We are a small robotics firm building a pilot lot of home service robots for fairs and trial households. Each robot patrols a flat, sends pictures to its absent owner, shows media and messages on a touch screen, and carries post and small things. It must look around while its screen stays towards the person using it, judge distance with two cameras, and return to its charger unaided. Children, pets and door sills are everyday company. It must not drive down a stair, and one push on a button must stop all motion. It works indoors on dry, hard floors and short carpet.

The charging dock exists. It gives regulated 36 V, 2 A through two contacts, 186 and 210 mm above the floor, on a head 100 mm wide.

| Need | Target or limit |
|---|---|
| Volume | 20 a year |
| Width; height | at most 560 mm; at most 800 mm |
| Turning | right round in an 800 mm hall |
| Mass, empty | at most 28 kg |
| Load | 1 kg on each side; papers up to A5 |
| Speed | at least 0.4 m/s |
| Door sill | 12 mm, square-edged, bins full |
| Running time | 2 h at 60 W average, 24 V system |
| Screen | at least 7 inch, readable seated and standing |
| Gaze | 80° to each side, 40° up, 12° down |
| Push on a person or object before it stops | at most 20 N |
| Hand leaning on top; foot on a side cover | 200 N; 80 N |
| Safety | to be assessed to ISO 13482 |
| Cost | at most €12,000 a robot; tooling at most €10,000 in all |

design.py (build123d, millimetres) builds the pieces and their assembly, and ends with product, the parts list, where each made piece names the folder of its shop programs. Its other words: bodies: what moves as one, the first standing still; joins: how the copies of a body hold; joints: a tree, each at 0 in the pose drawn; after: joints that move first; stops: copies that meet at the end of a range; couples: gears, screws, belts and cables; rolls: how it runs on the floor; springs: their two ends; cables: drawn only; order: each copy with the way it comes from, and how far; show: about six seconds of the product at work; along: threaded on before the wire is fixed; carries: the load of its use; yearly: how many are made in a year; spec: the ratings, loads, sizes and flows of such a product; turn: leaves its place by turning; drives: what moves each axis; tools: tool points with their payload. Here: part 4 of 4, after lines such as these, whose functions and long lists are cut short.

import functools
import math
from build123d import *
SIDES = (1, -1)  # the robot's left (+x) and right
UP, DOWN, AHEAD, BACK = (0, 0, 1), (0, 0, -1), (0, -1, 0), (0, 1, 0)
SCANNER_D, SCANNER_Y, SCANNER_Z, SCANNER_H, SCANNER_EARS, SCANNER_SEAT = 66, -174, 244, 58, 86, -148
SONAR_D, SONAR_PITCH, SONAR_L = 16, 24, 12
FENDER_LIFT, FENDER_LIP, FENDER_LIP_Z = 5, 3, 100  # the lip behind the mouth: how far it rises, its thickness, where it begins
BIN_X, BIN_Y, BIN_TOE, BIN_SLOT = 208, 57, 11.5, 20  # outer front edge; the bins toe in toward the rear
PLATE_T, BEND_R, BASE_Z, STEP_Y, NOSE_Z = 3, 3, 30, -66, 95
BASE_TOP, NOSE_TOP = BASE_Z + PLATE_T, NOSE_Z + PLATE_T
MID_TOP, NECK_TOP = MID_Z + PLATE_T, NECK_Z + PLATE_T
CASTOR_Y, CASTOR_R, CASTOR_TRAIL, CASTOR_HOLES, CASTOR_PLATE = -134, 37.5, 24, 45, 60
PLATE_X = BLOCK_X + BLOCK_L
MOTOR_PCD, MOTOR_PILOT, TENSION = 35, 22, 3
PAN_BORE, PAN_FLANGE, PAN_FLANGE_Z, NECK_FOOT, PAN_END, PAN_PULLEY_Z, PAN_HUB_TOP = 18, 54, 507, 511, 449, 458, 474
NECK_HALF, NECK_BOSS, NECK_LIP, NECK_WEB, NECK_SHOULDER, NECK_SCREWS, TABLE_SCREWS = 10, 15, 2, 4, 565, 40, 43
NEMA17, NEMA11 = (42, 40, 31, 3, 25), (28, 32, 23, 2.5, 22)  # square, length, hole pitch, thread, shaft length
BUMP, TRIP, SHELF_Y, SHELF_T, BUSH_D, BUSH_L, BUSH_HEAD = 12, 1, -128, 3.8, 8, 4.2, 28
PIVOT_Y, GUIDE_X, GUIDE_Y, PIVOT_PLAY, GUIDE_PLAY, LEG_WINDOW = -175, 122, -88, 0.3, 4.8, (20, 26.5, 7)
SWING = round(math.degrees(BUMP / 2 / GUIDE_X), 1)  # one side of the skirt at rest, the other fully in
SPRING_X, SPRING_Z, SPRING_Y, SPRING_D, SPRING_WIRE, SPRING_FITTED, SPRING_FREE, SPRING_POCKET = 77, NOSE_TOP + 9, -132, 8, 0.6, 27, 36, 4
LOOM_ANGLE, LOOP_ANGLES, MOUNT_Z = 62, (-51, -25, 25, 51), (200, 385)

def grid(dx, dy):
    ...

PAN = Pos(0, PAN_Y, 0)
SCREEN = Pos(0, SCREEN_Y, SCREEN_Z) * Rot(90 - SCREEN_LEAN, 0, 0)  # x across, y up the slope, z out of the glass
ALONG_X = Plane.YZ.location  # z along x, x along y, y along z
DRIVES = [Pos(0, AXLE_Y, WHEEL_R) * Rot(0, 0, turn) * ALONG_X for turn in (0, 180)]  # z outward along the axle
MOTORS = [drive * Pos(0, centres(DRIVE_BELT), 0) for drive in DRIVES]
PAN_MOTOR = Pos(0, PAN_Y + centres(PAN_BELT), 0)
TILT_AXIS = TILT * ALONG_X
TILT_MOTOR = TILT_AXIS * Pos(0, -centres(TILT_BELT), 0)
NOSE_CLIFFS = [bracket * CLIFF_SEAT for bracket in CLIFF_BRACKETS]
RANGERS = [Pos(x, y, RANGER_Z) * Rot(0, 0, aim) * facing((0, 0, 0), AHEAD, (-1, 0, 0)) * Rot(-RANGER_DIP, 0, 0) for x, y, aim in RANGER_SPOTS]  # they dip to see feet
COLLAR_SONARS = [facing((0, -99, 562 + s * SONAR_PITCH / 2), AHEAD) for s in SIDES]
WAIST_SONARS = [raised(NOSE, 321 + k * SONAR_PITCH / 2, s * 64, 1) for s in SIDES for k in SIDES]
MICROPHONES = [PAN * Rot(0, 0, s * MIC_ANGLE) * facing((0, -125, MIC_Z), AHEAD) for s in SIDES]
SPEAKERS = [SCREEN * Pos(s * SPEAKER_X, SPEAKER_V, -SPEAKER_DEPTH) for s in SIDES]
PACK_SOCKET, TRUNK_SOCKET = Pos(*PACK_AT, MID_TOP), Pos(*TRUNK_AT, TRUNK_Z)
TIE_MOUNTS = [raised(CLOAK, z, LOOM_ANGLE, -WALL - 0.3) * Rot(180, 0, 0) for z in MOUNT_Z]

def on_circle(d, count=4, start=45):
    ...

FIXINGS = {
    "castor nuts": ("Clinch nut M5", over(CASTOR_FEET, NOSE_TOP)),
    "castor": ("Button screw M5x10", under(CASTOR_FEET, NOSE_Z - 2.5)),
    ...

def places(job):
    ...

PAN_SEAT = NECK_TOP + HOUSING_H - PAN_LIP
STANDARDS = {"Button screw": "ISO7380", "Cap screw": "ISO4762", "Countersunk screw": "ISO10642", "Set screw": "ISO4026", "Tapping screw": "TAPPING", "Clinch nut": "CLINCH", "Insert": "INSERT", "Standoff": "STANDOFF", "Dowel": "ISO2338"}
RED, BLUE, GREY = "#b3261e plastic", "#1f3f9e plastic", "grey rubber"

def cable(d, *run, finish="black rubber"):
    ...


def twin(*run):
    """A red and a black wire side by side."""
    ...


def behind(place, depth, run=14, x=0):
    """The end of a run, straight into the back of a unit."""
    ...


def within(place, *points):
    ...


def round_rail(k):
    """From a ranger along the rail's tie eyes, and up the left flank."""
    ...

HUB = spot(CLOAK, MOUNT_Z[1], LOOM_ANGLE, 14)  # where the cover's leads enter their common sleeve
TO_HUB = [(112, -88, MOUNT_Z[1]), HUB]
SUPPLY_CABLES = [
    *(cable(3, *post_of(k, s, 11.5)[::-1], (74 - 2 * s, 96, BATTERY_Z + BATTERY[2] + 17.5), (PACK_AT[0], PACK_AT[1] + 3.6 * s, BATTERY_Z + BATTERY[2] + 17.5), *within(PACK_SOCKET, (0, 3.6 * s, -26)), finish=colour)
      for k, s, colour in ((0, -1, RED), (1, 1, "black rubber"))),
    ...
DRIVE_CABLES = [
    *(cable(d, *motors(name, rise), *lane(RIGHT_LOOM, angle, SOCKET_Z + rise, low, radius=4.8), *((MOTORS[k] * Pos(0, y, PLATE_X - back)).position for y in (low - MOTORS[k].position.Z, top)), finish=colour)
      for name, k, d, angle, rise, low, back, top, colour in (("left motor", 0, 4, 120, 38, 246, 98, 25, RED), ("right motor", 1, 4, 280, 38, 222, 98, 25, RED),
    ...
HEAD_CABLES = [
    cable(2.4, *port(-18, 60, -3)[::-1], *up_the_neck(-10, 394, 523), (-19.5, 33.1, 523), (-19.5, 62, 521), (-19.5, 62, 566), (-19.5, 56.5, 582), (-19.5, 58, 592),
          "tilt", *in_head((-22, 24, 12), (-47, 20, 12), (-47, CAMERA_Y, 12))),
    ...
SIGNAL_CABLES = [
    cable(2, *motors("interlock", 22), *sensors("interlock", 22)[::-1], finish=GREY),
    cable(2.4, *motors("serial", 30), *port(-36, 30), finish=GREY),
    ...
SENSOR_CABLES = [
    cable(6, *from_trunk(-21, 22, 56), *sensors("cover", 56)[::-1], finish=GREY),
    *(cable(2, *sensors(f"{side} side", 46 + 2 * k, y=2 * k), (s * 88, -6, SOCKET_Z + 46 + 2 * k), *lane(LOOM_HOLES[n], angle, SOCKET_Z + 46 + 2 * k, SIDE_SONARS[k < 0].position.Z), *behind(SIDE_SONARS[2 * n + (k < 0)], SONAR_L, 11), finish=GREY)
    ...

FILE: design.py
# All that the cover carries is wired on the bench to one trunk. Its plug is put in last, beside the open back, and is the only one to pull when the cover comes off.
COVER_CABLES = [
    cable(10, HUB, (HUB.X, 10, MOUNT_Z[1]), *within(TRUNK_SOCKET, (4, -56, 138), (0, 0, 138), (0, 0, 45))),
    *(cable(2, *round_rail(k), finish=GREY) for k in range(len(RANGERS))),
    *(cable(d, *behind(SCREEN, 28, 26, x)[::-1], *TO_HUB) for d, x in ((3, 20), (4, -10))),
    *(cable(3, (x, SCANNER_SEAT + 22, 272), (x, -106, 272), (x, -106, MOUNT_Z[1]), *TO_HUB, finish=colour) for x, colour in ((8, "black rubber"), (0, GREY))),
    *(wire for s, place in zip(SIDES, MICROPHONES) for wire in twin(*behind(place, 5, 11)[::-1], (s * 53, -62, 420), *TO_HUB)),
    *(wire for s, place in zip(SIDES, SPEAKERS) for wire in twin(*behind(place, 12, 16)[::-1], (s * 70, -62, 440), *TO_HUB)),
    *(cable(2, *behind(place, SONAR_L, 11 + 2 * s)[::-1], (0, -76 + 2 * s, 470), (20, -76 + 2 * s, 410), *TO_HUB, finish=GREY) for s, place in zip(SIDES, COLLAR_SONARS)),
    *(cable(2, *behind(place, SONAR_L, 16)[::-1], (place.position.X / 2, -112, 365), *TO_HUB, finish=GREY) for place in WAIST_SONARS),
]


# ======== Product

def named(job):
    """The copies of a job's fasteners."""
    kind, before = FIXINGS[job][0], 0
    for other, (part, where) in FIXINGS.items():
        if other == job:
            return [f"{kind}-{before + k + 1}" for k in range(len(where))]
        before += len(where) * (part == kind)


def all_named(*jobs):
    return [name for job in jobs for name in named(job)]


def half_of(job, k):
    names = named(job)
    return names[k * len(names) // 2:(k + 1) * len(names) // 2]


def numbered(piece, *numbers):
    return [f"{piece}-{n}" for n in numbers]


def axis_of(place, way=1):
    return [round(way * v, 4) + 0 for v in Plane(place).z_dir]


def put(way, travel, *names):
    return {"put": list(names), "from": list(way), "travel": travel}


def first(name):
    return {"put": [name]}


def belt_on(name):
    return {"put": [name], "in_place": "threaded"}  # an endless belt: hooked over the small pulley, slid onto the large one, which has no flanges, and tensioned


def fix(job, half=None, way=1, travel=22):
    """The steps that put a job's fasteners in: all, or the left (0) or right (1) ones."""
    steps = {}
    for name, place in zip(named(job), places(job)):
        if half is None or name in half_of(job, half):
            steps.setdefault(tuple(axis_of(place, way)), []).append(name)
    return [put(direction, travel, *names) for direction, names in steps.items()]


def group(name, *steps):
    return {"group": name, "steps": [one for step in steps for one in (step if isinstance(step, list) else [step])]}


def into(piece, where, start, way=1):
    return [put(axis_of(place, way), 25, f"{piece}-{start + k}") for k, place in enumerate(where)]


def drive_unit(k):
    n, out, inward = k + 1, (SIDES[k], 0, 0), (-SIDES[k], 0, 0)
    bearing = lambda i: put(out, 55, f"Wheel bearing outer-{2 * k + i}", f"Wheel bearing inner-{2 * k + i}")
    return [group(f"wheel {n}", first(f"Wheel-{n}"), put(out, 35, f"Tyre-{n}")),
            group(f"drive {n}", first(f"Bearing block-{n}"), fix("dowels", k, -1), bearing(1), put(inward, 90, f"Axle-{n}"), put(out, 80, f"Block sleeve-{n}"), put(out, 80, f"Axle sleeve-{n}"), bearing(2),
                  put(out, 45, f"Motor plate-{n}"), fix("motor plates", k), put(out, 45, f"Axle shim-{n}"), put(UP, 10, f"Key-{n}"),
                  put(inward, 35, f"Gearmotor-{n}", f"Gearmotor shaft-{n}"), fix("gearmotors", k), put(out, 25, f"Motor pulley-{n}"), fix("drive pulleys", k), put(out, 35, f"Wheel pulley-{n}"),
                  belt_on(f"Drive belt-{n}"), put(out, 25, f"@wheel {n}"), put(out, 30, f"Wheel washer-{n}"), fix("wheels", k)),
            put(UP, 60, f"@drive {n}"), *fix("blocks", k)]


def side_unit(k):
    side, out = ("left", "right")[k], (SIDES[k], 0, 0)
    return [group(f"{side} panel", first(f"Side panel {side}-1"), fix("foot inserts", k), fix("lug inserts", k), fix("door inserts", k), fix("fender inserts", k),
                  put(out, 50, *numbered("Cliff sensor", 3 + 2 * k, 4 + 2 * k)), fix("track sensors", k),
                  put(out, 25, *numbered("Sonar", 7 + 2 * k, 8 + 2 * k)), [put(out, 25, "Start button-1"), put(RIGHT, 20, "Start nut-1")] * (k == 0)),
            put(out, 140, f"@{side} panel"), *fix("panel feet", k), *fix("panel lugs", k), *fix("panel corners", k),
            group(f"{side} fender", first(f"Fender-{k + 1}"), put(out, 35, f"Wheel cap-{k + 1}"), fix("caps", k)),
            {"put": [f"@{side} fender"], "path": [[0, 0, -FENDER_LIFT], [SIDES[k] * 45, 0, 0]]}, *fix("fenders", k)]


def cliff_unit(k):
    return [group(f"nose sensor {k + 1}", first(f"Cliff bracket-{k + 1}"), into("Cliff sensor", NOSE_CLIFFS[k:k + 1], k + 1), fix("cliff sensors", k)), put(DOWN, 20, f"@nose sensor {k + 1}")]


LEFT, RIGHT = (1, 0, 0), (-1, 0, 0)
ORDER = [
    first("Base plate-1"), *fix("castor nuts"), *fix("strap nuts"), *fix("charger standoffs", way=-1), put(UP, 10, *numbered("Small grommet", 1, 2)),
    put(DOWN, 20, "Castor plate-1", "Castor fork-1", "Castor wheel-1"), *fix("castor"), put(DOWN, 20, *numbered("Anti-tip roller", 1, 2)), *fix("rollers"),
    *cliff_unit(0), *cliff_unit(1), *fix("cliff brackets"), put(UP, 20, *numbered("Bumper switch", 1, 2)), *fix("bumper switches"), put(UP, 20, "Charger board-1"), *fix("charger"),
    put(UP, 20, *numbered("Spring seat", 1, 2)), *fix("spring seats"), put(UP, 20, *numbered("Panel bracket", 1, 2)), *fix("brackets"), *fix("bracket inserts"),
    *drive_unit(0), *drive_unit(1),
    put(UP, 40, "Battery tray-1"), *fix("tray"), put(UP, 110, "Battery-1"), put(UP, 110, "Battery-2"),
    group("strap", first("Battery strap-1"), fix("fuse nuts"), put(UP, 10, "Fuse holder-1"), fix("fuse"), put(DOWN, 110, "Battery pad-1")), put(UP, 115, "@strap"),
    put(UP, 15, *numbered("Strap peg", 1, 2)), *fix("pegs"), *fix("strap"),
    put(UP, 30, *numbered("Lower post", 1, 2, 3, 4)), *fix("lower posts"),
    group("electronics", first("Middle deck-1"), fix("middle tab nuts"), fix("standoffs", way=-1), fix("trunk standoffs", way=-1, travel=28), put(UP, 10, *numbered("Large grommet", 1, 2)), put(DOWN, 10, "Tie mount-4"),
          put(UP, 35, "Pack socket-1", "Pack plug-1"), fix("pack socket"), put(UP, 30, "Trunk socket-1", "Trunk plug-1"), fix("trunk socket"),
          put(UP, 20, "Power board-1", "Motor board-1", "Sensor board-1", "Computer-1"), fix("boards"), put(UP, 30, *numbered("Upper post", 1, 2, 3, 4)), fix("upper posts")),
    put(UP, 30, "@electronics"), *fix("middle deck"),
    group("neck", first("Neck-1"), put(RIGHT, 25, "Tilt bearing outer-1", "Tilt bearing inner-1"), put(RIGHT, 20, "Neck sleeve-1"), put(DOWN, 20, "Pan shaft-1"), fix("neck"), put(UP, 10, "Pan flag-1"), fix("pan flag"),
          put(RIGHT, 45, "Tilt motor-1", "Tilt motor shaft-1"), fix("tilt motor"), put(LEFT, 22, "Tilt motor pulley-1"), fix("tilt motor pulley")),
    group("pan unit", first("Pan housing-1"), fix("pan dowels", way=-1), put(DOWN, 30, "Pan bearing outer-2", "Pan bearing inner-2"), put(UP, 65, "@neck"), put(DOWN, 55, "Housing sleeve-1"), put(DOWN, 55, "Pan sleeve-1"),
          put(DOWN, 45, "Pan bearing outer-1", "Pan bearing inner-1")),
    group("tilt shaft", first("Tilt axle-1"), put(LEFT, 60, "Tilt bearing outer-2", "Tilt bearing inner-2"), put(LEFT, 55, "Tilt sleeve-1")),
    group("face", first("Face shell-1"), put(AHEAD, 15, *numbered("Eye ring", 1, 2)), put(BACK, 50, "Lamp strip-1"), put(BACK, 35, "Lamp board-1"), fix("lamp board")),
    group("head", first("Neck deck-1"), fix("neck tab nuts"), fix("upstand nuts"), fix("pan stops", way=-1), put(UP, 10, "Large grommet-3"), put(DOWN, 10, "Tie mount-3"), put(UP, 20, "Slotted switch-1"), fix("pan switch"),
          put(UP, 30, "Pan motor-1", "Pan motor shaft-1"), fix("pan motor"), put(DOWN, 25, "Pan motor pulley-1"), fix("pan motor pulley"),
          put(UP, 45, "@pan unit"), fix("pan housing"), put(DOWN, 35, "Pan shim-1"), put(DOWN, 30, "Pan pulley-1"), put(DOWN, 15, "Pan locknut-1"), fix("pan pulley"), belt_on("Pan belt-1"),
          put(UP, 80, "Turntable-1"), fix("turntable"), put(RIGHT, 20, "Slotted switch-2"), fix("tilt switch"), put(RIGHT, 60, "@tilt shaft"), put(LEFT, 40, "Tilt shim-1"), put(LEFT, 35, "Tilt pulley-1"),
          fix("tilt pulley"), belt_on("Tilt belt-1"), put(LEFT, 30, "Cradle-1"), put(RIGHT, 30, "Cradle-2"), put(BACK, 10, *numbered("Counterweight", 1, 2)), fix("cradles", travel=42), put(AHEAD, 20, *numbered("Camera", 1, 2)), fix("cameras"),
          put(AHEAD, 60, "@face"), fix("face"), put(BACK, 25, *numbered("Ear", 1, 2)), put(BACK, 50, "Head back-1"), fix("back of head")),
    put(UP, 40, "@head"), *fix("neck deck"),
    *side_unit(0), *side_unit(1),
    put(AHEAD, 35, *numbered("Bumper spring", 1, 2)), group("bumper", first("Skirt-1"), put(AHEAD, 200, "Bumper strip-1")), put(AHEAD, 220, "@bumper"), put(UP, 15, *numbered("Guide bush", 1, 2, 3)), *fix("guides"),
    group("door", first("Rear door-1"), put(BACK, 15, *numbered("Charging contact", 1, 2)), fix("contacts"), put(BACK, 25, "Main switch-1"), put(BACK, 20, "Charging jack-1"), put(AHEAD, 15, "Jack nut-1"),
          put(BACK, 25, *numbered("Sonar", 11, 12), "Beacon receiver-1")),
    put(BACK, 50, "@door"), *fix("door"),
    group("rail", first("Window rail-1"), fix("rail inserts")),
    group("bare cover", first("Collar-1"), put(UP, 20, "Top deck-1"), put(UP, 30, "Hood-1"), put(DOWN, 40, "Fascia-1"), put(LEFT, 150, "Flank left-1"), put(DOWN, 80, "@rail"), put(RIGHT, 190, "Flank right-1")),
    # The flanks' joint is filled now, and the bare cover sprayed, with fascia, deck and rail masked
    group("cover", first("@bare cover"), into("Microphone", MICROPHONES, 1, -1), put(DOWN, 600, "Dome-1"), put(DOWN, 500, "Dome gasket-1"), put(DOWN, 540, "Well ring-1"), fix("well ring"),
          put(AHEAD, 25, *numbered("Sonar", 1, 2)), into("Speaker", SPEAKERS, 1, -1), put(axis_of(SCREEN, -1), 60, "Display-1"), fix("display"), put(BACK, 90, "Scanner-1"), fix("scanner"),
          into("Sonar", WAIST_SONARS, 3), into("Tie mount", TIE_MOUNTS, 1), into("Infrared ranger", RANGERS, 1, -1), fix("rangers"), put(AHEAD, 180, "Window-1")),
    put(UP, 620, "@cover"), put(DOWN, 10, *numbered("Cover washer", 1, 2, 3, 4)), *fix("rail"),
    put(LEFT, 30, *numbered("Cover washer", 5, 6)), put(RIGHT, 30, *numbered("Cover washer", 7, 8)), *fix("shoulders"), put(LEFT, 40, "Shoulder disc left-1"), put(RIGHT, 40, "Shoulder disc right-1"),
    group("back", first("Back shell-1"), put(LEFT, 60, "Bin left-1"), put(RIGHT, 60, "Bin right-1"), fix("bins"), put(AHEAD, 20, "Fan-1"), fix("fan"), put(BACK, 35, "Stop button-1"), put(AHEAD, 30, "Stop nut-1"),
          put(AHEAD, 30, "Shell socket-1", "Shell plug-1"), fix("shell socket")),
    put(BACK, 230, "@back"), *fix("back shell"),
]

SILVER, BLUE_GREY, DARK_GREY = "silver paint", "#707996 paint", "#4c4b4d paint"
ALUMINIUM, SHEET = "aluminium 6061-T6", "aluminium 5052-H32"
MADE = {
    ("ABS", SILVER): ("Flank left", "Flank right"),
    ("PA12", SILVER): ("Collar", "Hood", "Skirt", "Back shell", "Bin left", "Bin right", "Shoulder disc left", "Shoulder disc right", "Face shell", "Head back"),
    ("PA12", BLUE_GREY): ("Fascia", "Top deck", "Ear"),
    ("PA12", DARK_GREY): ("Side panel left", "Side panel right", "Rear door", "Fender", "Wheel cap"),
    ("PA12", "#2c3340 paint"): ("Well ring",),
    (SHEET, "#2c3340 paint"): ("Turntable",),
    ("PA12", "black plastic"): ("Window rail", "Spring seat", "Cradle", "Pan flag", "Panel bracket", "Cliff bracket"),
    ("resin", "#141c48 plastic"): ("Lamp strip",),
    ("PC", "clear"): ("Dome",),
    ("acrylic", "#1a1411 plastic"): ("Window",),
    ("rubber NR", "black rubber"): ("Tyre",),
    ("rubber EPDM", "#e2e5d0 plastic"): ("Bumper strip",),
    ("foam", "black rubber"): ("Battery pad", "Dome gasket"),
    ("mild steel S235", "zinc steel"): ("Base plate", "Motor plate"),
    ("steel DC01", "zinc steel"): ("Battery tray", "Battery strap"),
    ("steel C45", "steel"): ("Axle",),
    ("stainless steel 303", "stainless steel"): ("Tilt axle", "Axle sleeve", "Axle shim"),
    (SHEET, "aluminium"): ("Middle deck", "Neck deck"),
    ("aluminium 6063-T6", "aluminium"): ("Lower post", "Upper post"),
    (ALUMINIUM, "aluminium"): ("Bearing block", "Block sleeve", "Wheel", "Pan housing", "Pan shaft", "Housing sleeve", "Pan sleeve", "Pan shim", "Neck", "Neck sleeve", "Tilt sleeve", "Tilt shim"),
    (ALUMINIUM, "chrome"): ("Eye ring",),
    ("brass C360", "brass"): ("Guide bush", "Strap peg", "Counterweight"),
    ("brass C360", "nickel"): ("Charging contact",),
    ("spring steel", "steel"): ("Bumper spring",),
    ("FR4", "green plastic"): ("Power board", "Motor board", "Sensor board", "Lamp board", "Charger board"),
}


def bought(name, finish, grams, material="steel", threads=None):
    return {"bought": name, "finish": finish, "material": material, "grams": grams, **({"threads": threads} if threads else {})}


def thread(d, pitch, start, end, male=False):
    return {"male": male, "d": d, "pitch": pitch, "from": list(start), "to": list(end)}


def face_threads(points, d, pitch, depth):
    return [thread(d, pitch, (x, y, 0), (x, y, -depth)) for x, y in points]


def hub_thread(job, place, d, pitch):
    screw = place.inverse() * places(job)[0]
    return [thread(d, pitch, screw.position, (screw * Pos(0, 0, -4.5)).position)]


GEARMOTOR = "DC gear motor 42 mm, 24 V 35 W, 3000 rpm, 20:1, with 500 line encoder"
PAN_STEPPER, TILT_STEPPER = "stepper motor NEMA 17, 0.26 Nm, 0.8 A", "stepper motor NEMA 11, 0.06 Nm, 0.6 A"
CASTOR = "swivel castor, 75 mm polyurethane wheel, 50 kg"
PACK_PLUG, TRUNK_PLUG, SHELL_PLUG = "XT60 plug and panel socket, 30 A", "62-way D-sub plug and socket with hoods, 3 A", "9-way D-sub plug and socket with hoods, 3 A"
BLACK = "black plastic"
BOUGHT = {
    "Battery": bought("sealed lead-acid battery 12 V 9 Ah", BLACK, 2600, "ABS"),
    "Castor plate": bought(CASTOR, "zinc steel", 100), "Castor fork": bought(CASTOR, "zinc steel", 130), "Castor wheel": bought(CASTOR, "grey rubber", 90, "TPU"),
    "Anti-tip roller": bought("flanged ball transfer unit, 12 mm ball", "zinc steel", 28),
    "Pack socket": bought(PACK_PLUG, "#d9b21c plastic", 6, "PA6"), "Pack plug": bought(PACK_PLUG, "#d9b21c plastic", 5, "PA6"),
    "Trunk socket": bought(TRUNK_PLUG, "grey plastic", 28, "ABS"), "Trunk plug": bought(TRUNK_PLUG, "grey plastic", 40, "ABS"),
    "Shell socket": bought(SHELL_PLUG, "grey plastic", 9, "ABS"), "Shell plug": bought(SHELL_PLUG, "grey plastic", 14, "ABS"),
    "Tie mount": bought("self-adhesive cable tie mount 13 x 13", BLACK, 0.4, "PA6"),
    "Cover washer": bought("thick washer DIN 7349, 4.3 x 12 x 1.6", "zinc steel", 1.2),
    "Beacon receiver": bought("infrared receiver 38 kHz, 5 V, 6 mm", BLACK, 0.4, "PC"),
    "Small grommet": bought("rubber grommet for a 10 mm hole", "black rubber", 0.4, "rubber"), "Large grommet": bought("rubber grommet for an 18 mm hole", "black rubber", 0.7, "rubber"),
    **{f"{where} bearing {part}": {"bought": f"BEARING {number}"} for where, number in (("Wheel", 6001), ("Pan", 6805), ("Tilt", 6801)) for part in ("outer", "inner")},
    "Key": bought("parallel key DIN 6885 A 4 x 4 x 25", "steel", 3),
    "Wheel washer": bought("large washer ISO 7093, 5.3 x 15", "zinc steel", 1.5),
    "Gearmotor": bought(GEARMOTOR, "dark grey paint", 760, threads=face_threads(on_circle(MOTOR_PCD), 4, 0.7, 9)), "Gearmotor shaft": bought(GEARMOTOR, "steel", 14),
    "Motor pulley": bought("toothed pulley HTD 5M, 16 teeth, bore 8", "aluminium", 18, "aluminium", hub_thread("drive pulleys", MOTORS[0], 4, 0.7)),
    "Wheel pulley": bought("toothed pulley HTD 5M, 48 teeth, bore 12 with keyway", "aluminium", 140, "aluminium"),
    "Drive belt": bought("toothed belt HTD 350-5M-9", "black rubber", 12, "rubber"),
    "Pan pulley": bought("toothed pulley 2GT, 80 teeth, bore 25", "aluminium", 46, "aluminium", hub_thread("pan pulley", PAN, 3, 0.5)),
    "Pan motor pulley": bought("toothed pulley 2GT, 20 teeth, bore 5", "aluminium", 6, "aluminium", hub_thread("pan motor pulley", PAN_MOTOR, 3, 0.5)),
    "Pan belt": bought("toothed belt 280-2GT-6", "black rubber", 2, "rubber"),
    "Pan locknut": bought("bearing locknut KM5", "steel", 28, threads=[thread(25, 1.5, (0, 0, PAN_PULLEY_Z), (0, 0, PAN_PULLEY_Z - 7))]),  # set with threadlocker
    "Pan motor": bought(PAN_STEPPER, "black paint", 275, threads=face_threads(grid(NEMA17[2], NEMA17[2]), 3, 0.5, 4.5)), "Pan motor shaft": bought(PAN_STEPPER, "steel", 5),
    "Tilt pulley": bought("toothed pulley 2GT, 64 teeth, bore 12", "aluminium", 32, "aluminium", hub_thread("tilt pulley", TILT_AXIS, 3, 0.5)),
    "Tilt motor pulley": bought("toothed pulley 2GT, 16 teeth, bore 5", "aluminium", 4, "aluminium", hub_thread("tilt motor pulley", TILT_MOTOR, 3, 0.5)),
    "Tilt belt": bought("toothed belt 230-2GT-6", "black rubber", 2, "rubber"),
    "Tilt motor": bought(TILT_STEPPER, "black paint", 105, threads=face_threads(grid(NEMA11[2], NEMA11[2]), 2.5, 0.45, 4.5)), "Tilt motor shaft": bought(TILT_STEPPER, "steel", 5),
    "Slotted switch": bought("slotted optical switch 5 V", BLACK, 2, "PC"), "Bumper switch": bought("slotted optical switch 5 V, 13 mm gap", BLACK, 3, "PC"),
    "Infrared ranger": bought("infrared distance sensor 5 V, 100 to 800 mm", BLACK, 4, "ABS"),
    "Cliff sensor": bought("infrared distance sensor 5 V, 40 to 300 mm", BLACK, 4, "ABS"),
    "Fuse holder": bought("blade fuse holder with two ears and a 15 A fuse", BLACK, 12, "PA6"),
    "Computer": bought("single-board computer, 3.5 inch form, 12 V 18 W, with heat sink, disk and wireless card", "green plastic", 420, "FR4"),
    "Camera": bought("USB board camera 32 x 32 with wide lens, 5 V 0.7 W", "#20262e plastic", 22, "ABS"),
    "Display": bought("8 inch touch display module 12 V 6 W", "#121a1a plastic", 480, "glass"),
    "Scanner": bought("infrared scanning rangefinder 24 V 6 W, 180 degrees, supply range 18 to 30 V", "#17130f plastic", 480, "PC"),
    "Sonar": bought("ultrasonic transducer 40 kHz, 16 mm", "aluminium", 3, "aluminium"),
    "Speaker": bought("loudspeaker 32 mm, 8 ohm 2 W", BLACK, 18), "Microphone": bought("electret microphone 6 mm", BLACK, 0.3, "aluminium"),
    "Fan": bought("fan 60 x 60 x 15, 12 V 1.2 W", BLACK, 35, "PBT-GF30"),
    "Start button": bought("panel push button 10 mm, 24 V 0.5 A", "#b02a20 plastic", 4, "PA6", [thread(10, 0.75, (0, 0, 0), (0, 0, -10), True)]),
    "Start nut": bought("panel nut M10 x 0.75", "nickel", 1, "brass", [thread(10, 0.75, (0, 0, -4), (0, 0, -6.5))]),
    "Stop button": bought("latching emergency stop button 16 mm, 24 V 3 A", "#c0281e plastic", 22, "PA6", [thread(16, 1, (0, 0, 0), (0, 0, -14), True)]),
    "Stop nut": bought("panel nut M16 x 1", BLACK, 1, "PA6", [thread(16, 1, (0, 0, -3), (0, 0, -7))]),
    "Main switch": {"bought": "SWITCH rocker"}, "Charging jack": {"bought": "JACK 5.5x2.1"},
    "Jack nut": bought("panel nut M8 x 1", "nickel", 1, "brass", [thread(8, 1, (0, 0, -2), (0, 0, -4.5))]),
    **{kind: {"bought": f"{STANDARDS[kind.rsplit(' ', 1)[0]]} {kind.rsplit(' ', 1)[1]}"} for kind, _ in FIXINGS.values()},
}
PIECES = {**{name: {"folder": name.lower().replace(" ", "_"), "material": material, "finish": finish} for (material, finish), names in MADE.items() for name in names}, **BOUGHT}
PIECES["Pan shaft"]["threads"] = [thread(25, 1.5, (0, 0, PAN_END), (0, 0, PAN_PULLEY_Z - 0.5), True)]
PIECES["Hood"]["inside"] = "#4d5a60 paint"


def wheel_body(k):
    return [*(f"{piece}-{k + 1}" for piece in ("Wheel", "Tyre", "Axle", "Axle sleeve", "Axle shim", "Key", "Wheel pulley", "Wheel washer")), *numbered("Wheel bearing inner", 2 * k + 1, 2 * k + 2), *half_of("wheels", k)]


def joined(how, piece, others):
    return [[piece, other, how] for other in others]


def hinge(name, on, place, way=1, **more):
    return {"name": name, "type": "hinge", "on": on, "moves": name, "at": list(place.position), "axis": axis_of(place, way), **more}


def belt_drive(motor, joint, small, large, belt):
    return {"follows": motor, "drive": joint, "between": [small, large], "belt": belt}


product = {
    "name": "IMARO3 home service robot",
    "yearly": 20,  # a pilot lot for fairs and trials
    "pieces": PIECES,
    "bodies": {
        "frame": ["Base plate-1"],
        "left wheel": wheel_body(0), "right wheel": wheel_body(1),
        "left motor": ["Gearmotor shaft-1", "Motor pulley-1", *half_of("drive pulleys", 0)], "right motor": ["Gearmotor shaft-2", "Motor pulley-2", *half_of("drive pulleys", 1)],
        "castor swivel": ["Castor fork-1"], "castor wheel": ["Castor wheel-1"],
        "bumper": ["Skirt-1", "Bumper strip-1"],
        "pan motor": ["Pan motor shaft-1", "Pan motor pulley-1", *named("pan motor pulley")],
        "pan": ["Pan shaft-1", "Pan sleeve-1", "Pan shim-1", "Pan pulley-1", "Pan locknut-1", "Pan flag-1", *numbered("Pan bearing inner", 1, 2), "Neck-1", "Neck sleeve-1", "Turntable-1", "Tilt motor-1", "Tilt belt-1",
                "Slotted switch-2", *numbered("Tilt bearing outer", 1, 2), *all_named("pan pulley", "neck", "pan flag", "tilt motor", "turntable", "tilt switch")],
        "tilt motor": ["Tilt motor shaft-1", "Tilt motor pulley-1", *named("tilt motor pulley")],
        "tilt": ["Tilt axle-1", "Tilt sleeve-1", "Tilt shim-1", "Tilt pulley-1", "Face shell-1", "Head back-1", "Lamp strip-1", "Lamp board-1",
                 *(name for piece in ("Tilt bearing inner", "Cradle", "Counterweight", "Camera", "Eye ring", "Ear") for name in numbered(piece, 1, 2)), *all_named("tilt pulley", "cradles", "cameras", "lamp board", "face", "back of head")],
    },
    "joins": [
        *joined("press", "Base plate-1", all_named("castor nuts", "strap nuts", "charger standoffs")), *joined("press", "Battery strap-1", named("fuse nuts")),
        *joined("press", "Middle deck-1", all_named("middle tab nuts", "standoffs", "trunk standoffs")), *joined("press", "Neck deck-1", all_named("neck tab nuts", "upstand nuts", "pan stops")),
        *joined("press", "Window rail-1", named("rail inserts")), *joined("press", "Pan housing-1", named("pan dowels")),
        *([f"Panel bracket-{k + 1}", insert, "press"] for k, insert in enumerate(named("bracket inserts"))),
        *(join for k, side in enumerate(("left", "right")) for job in ("foot inserts", "lug inserts", "door inserts", "fender inserts") for join in joined("press", f"Side panel {side}-1", half_of(job, k))),
        *(join for k in range(2) for seat, ring_of in (("Bearing block", "outer"), ("Axle", "inner")) for join in joined("press", f"{seat}-{k + 1}", numbered(f"Wheel bearing {ring_of}", 2 * k + 1, 2 * k + 2))),
        *joined("press", "Pan housing-1", numbered("Pan bearing outer", 1, 2)), *joined("press", "Pan shaft-1", numbered("Pan bearing inner", 1, 2)), *joined("press", "Tilt axle-1", numbered("Tilt bearing inner", 1, 2)),
        *(join for k, side in enumerate(("left", "right")) for join in (
            *joined("press", f"Bearing block-{k + 1}", half_of("dowels", k)), [f"Wheel-{k + 1}", f"Tyre-{k + 1}", "glue"], *joined("glue", f"Side panel {side}-1", numbered("Sonar", 7 + 2 * k, 8 + 2 * k)),
            *joined("glue", f"Flank {side}-1", ("Fascia-1", "Collar-1", "Window rail-1")), [f"Shoulder disc {side}-1", "Collar-1", "snap"])),
        *joined("glue", "Neck-1", numbered("Tilt bearing outer", 1, 2)), *joined("glue", "Face shell-1", [*numbered("Eye ring", 1, 2), "Lamp strip-1"]), ["Skirt-1", "Bumper strip-1", "glue"],
        *joined("glue", "Fascia-1", [*numbered("Sonar", 3, 4, 5, 6), *numbered("Speaker", 1, 2)]), *joined("glue", "Collar-1", ["Top deck-1", "Hood-1", *numbered("Sonar", 1, 2), *numbered("Microphone", 1, 2)]),
        ["Battery strap-1", "Battery pad-1", "glue"], ["Well ring-1", "Dome gasket-1", "glue"],  # self-adhesive foam
        *joined("glue", "Fascia-1", ("Collar-1", "Window rail-1")), *joined("glue", "Flank left-1", numbered("Tie mount", 1, 2)), *joined("glue", "Rear door-1", [*numbered("Sonar", 11, 12), "Beacon receiver-1"]),
        ["Flank left-1", "Flank right-1", "glue"], ["Neck deck-1", "Tie mount-3", "glue"], ["Middle deck-1", "Tie mount-4", "glue"], ["Window rail-1", "Window-1", "glue"], ["Rear door-1", "Main switch-1", "snap"],
    ],
    "joints": [
        hinge("left wheel", "frame", DRIVES[0] * Pos(0, 0, PLATE_X)), hinge("right wheel", "frame", DRIVES[1] * Pos(0, 0, PLATE_X), -1),
        hinge("left motor", "frame", MOTORS[0] * Pos(0, 0, PLATE_X)), hinge("right motor", "frame", MOTORS[1] * Pos(0, 0, PLATE_X), -1),
        hinge("castor swivel", "frame", Pos(0, CASTOR_Y, NOSE_Z - 5)), hinge("castor wheel", "castor swivel", Pos(0, CASTOR_Y + CASTOR_TRAIL, CASTOR_R) * ALONG_X),
        {"name": "bumper", "type": "turn-slide", "on": "frame", "moves": "bumper", "at": [0, PIVOT_Y, NOSE_TOP + 2], "axis": list(BACK), "about": list(UP),
         "range": {"slide": [0, BUMP], "turn": [-SWING, SWING]}, "after": {"bumper.slide": BUMP / 2}},
        hinge("pan", "frame", PAN * Pos(0, 0, PAN_SEAT), range=[-90, 90]), hinge("pan motor", "frame", PAN_MOTOR * Pos(0, 0, NECK_TOP)),
        hinge("tilt", "pan", TILT_AXIS, -1, range=[-15, 45]), hinge("tilt motor", "pan", TILT_MOTOR * Pos(0, 0, NECK_HALF - NECK_WEB), -1),
    ],

    "stops": [{"joint": "bumper.slide", "at": at, "between": ["Skirt-1", "Guide bush-2"]} for at in (0, BUMP)],
    "springs": [{"copy": f"Bumper spring-{k + 1}", "from": ["bumper", [s * SPRING_X, SPRING_Y, SPRING_Z]], "to": ["frame", [s * SPRING_X, SPRING_Y + SPRING_FITTED, SPRING_Z]]} for k, s in enumerate(SIDES)],
    "couples": [belt_drive("left motor", "left wheel", "Motor pulley-1", "Wheel pulley-1", "Drive belt-1"), belt_drive("right motor", "right wheel", "Motor pulley-2", "Wheel pulley-2", "Drive belt-2"),
                belt_drive("pan motor", "pan", "Pan motor pulley-1", "Pan pulley-1", "Pan belt-1"), belt_drive("tilt motor", "tilt", "Tilt motor pulley-1", "Tilt pulley-1", "Tilt belt-1")],
    "drives": [
        {"joint": "left wheel", "by": ["Gearmotor-1", "Gearmotor shaft-1"], "rated": 4.2, "peak": 6, "speed": 300},
        {"joint": "right wheel", "by": ["Gearmotor-2", "Gearmotor shaft-2"], "rated": 4.2, "peak": 6, "speed": 300},
        # holding torque x 4; 60 percent of it running
        {"joint": "pan", "by": ["Pan motor-1", "Pan motor shaft-1"], "rated": 0.6, "peak": 1.0, "speed": 90},
        {"joint": "tilt", "by": ["Tilt motor-1", "Tilt motor shaft-1"], "rated": 0.14, "peak": 0.23, "speed": 60},
    ],
    "rolls": {"along": list(AHEAD), "wheels": [["left wheel", "Tyre-1"], ["right wheel", "Tyre-2"], ["castor wheel", "Castor wheel-1"]]},
    "tools": [{"on": f"Bin {side}-1", "at": [s * (BIN_X - 28), 130, 380], "payload_kg": 1} for s, side in zip(SIDES, ("left", "right"))],
    "carries": [{"on": [f"Bin {side}-1"], "newtons": 10} for side in ("left", "right")],
    # Rails
    #   24 V, 9 A peak: two 12 V 9 Ah blocks in series with a 15 A fuse between them, through the pack's plug, the power board's 10 A fuse and its soft-starting main transistor. The main switch carries
    #     only the 5 mA of that transistor's control, which also cuts off under 21.5 V. The board's earthed hole ties the frame. No two of its sockets take the same plug.
    #   36 V, 2 A: from a regulated mains supply, at the jack or in the dock, to the charger board ("jack", "dock"), through a diode each and a 3 A fuse. Its converter charges at 2 A up to 27.4 V and holds
    #     that float voltage whatever the load; a 3 A fuse on the power board ("charge") joins it to the pack.
    #   24 V motors, 6 A peak: from that rail through the 16 A relay and a soft start. The relay opens on the stop button ("stop", behind a 0.25 A fuse) or when the motor board's watchdog pulses end ("link"); they begin again only on the start button.
    #   12 V, 3 A: converter on the power board, asleep while docked; computer 1.5 A ("computer"), display 0.5 A ("cover"), fan 0.1 A ("fan"), the motor board's logic ("link"), sonar senders ("sensors")
    #     fan and stop button go through the back shell's 9-way plug; with that plug out the relay stays open
    #   5 V, 3 A: converter on the power board; watchdog, sensor board 0.9 A ("sensors"); the cameras take 0.3 A from the computer's USB ports
    # Motor board
    #   wheel motors: a DRV8871 each, limited to 2.5 A ("left motor", "right motor", 2 x 0.75 mm2); their encoders go to its controller ("left encoder", "right encoder")
    #   a second relay, its coil beside the first one's, parts both wheel motors from their drivers and closes each over 4.7 ohm: stopped or switched off, they brake, and pushing feeds nothing into the rail
    #   pan and tilt steppers: an A4988 each, 0.8 and 0.6 A ("pan motor", "tilt motor"); their home switches go to its controller ("pan switch", "tilt switch"). No axis has a holding brake.
    # Sensor board
    #   six sonar pairs (three on "cover", "left side", "right side", "rear"), seven rangers and the speakers ("cover"), six cliff sensors ("nose cliffs", "left cliffs", "right cliffs"), two bumper switches ("bumper"),
    #   dock beacon ("rear"), start button ("start"), head lamp ("lamp"), battery level and both charging inlets ("supply")
    #   "interlock" has a line for each way: the bumper and the cliff sensors at the nose and ahead of the tyres block forward drive, the rear sonar and those behind the tyres block reverse, a plug in the jack both
    # Computer: cameras, "audio", an RS-232 "serial" line to each controller's transceiver and, through the trunk, microphones, display and scanner (fed at 21.5 to 27.4 V through "cover" and a 0.75 A fuse, and off while the 12 V rail sleeps)
    "cables": SUPPLY_CABLES + DRIVE_CABLES + HEAD_CABLES + SIGNAL_CABLES + SENSOR_CABLES + COVER_CABLES,
    "order": ORDER,
    "show": [{"move": {"roll": 350}, "seconds": 1.5}, {"move": {"pan": 70, "tilt": 30}, "seconds": 1}, {"move": {"pan": -70, "tilt": 45}, "seconds": 1.6}, {"light": True, "seconds": 0.4},
             {"move": {"pan": 0, "tilt": -12}, "seconds": 1}, {"move": {"roll": 0, "tilt": 0}, "seconds": 1.5}],
    "spec": {"grams": 25000, "size": [500, None, 700], "volts": 24, "watts": 60, "run_hours": 2},
}
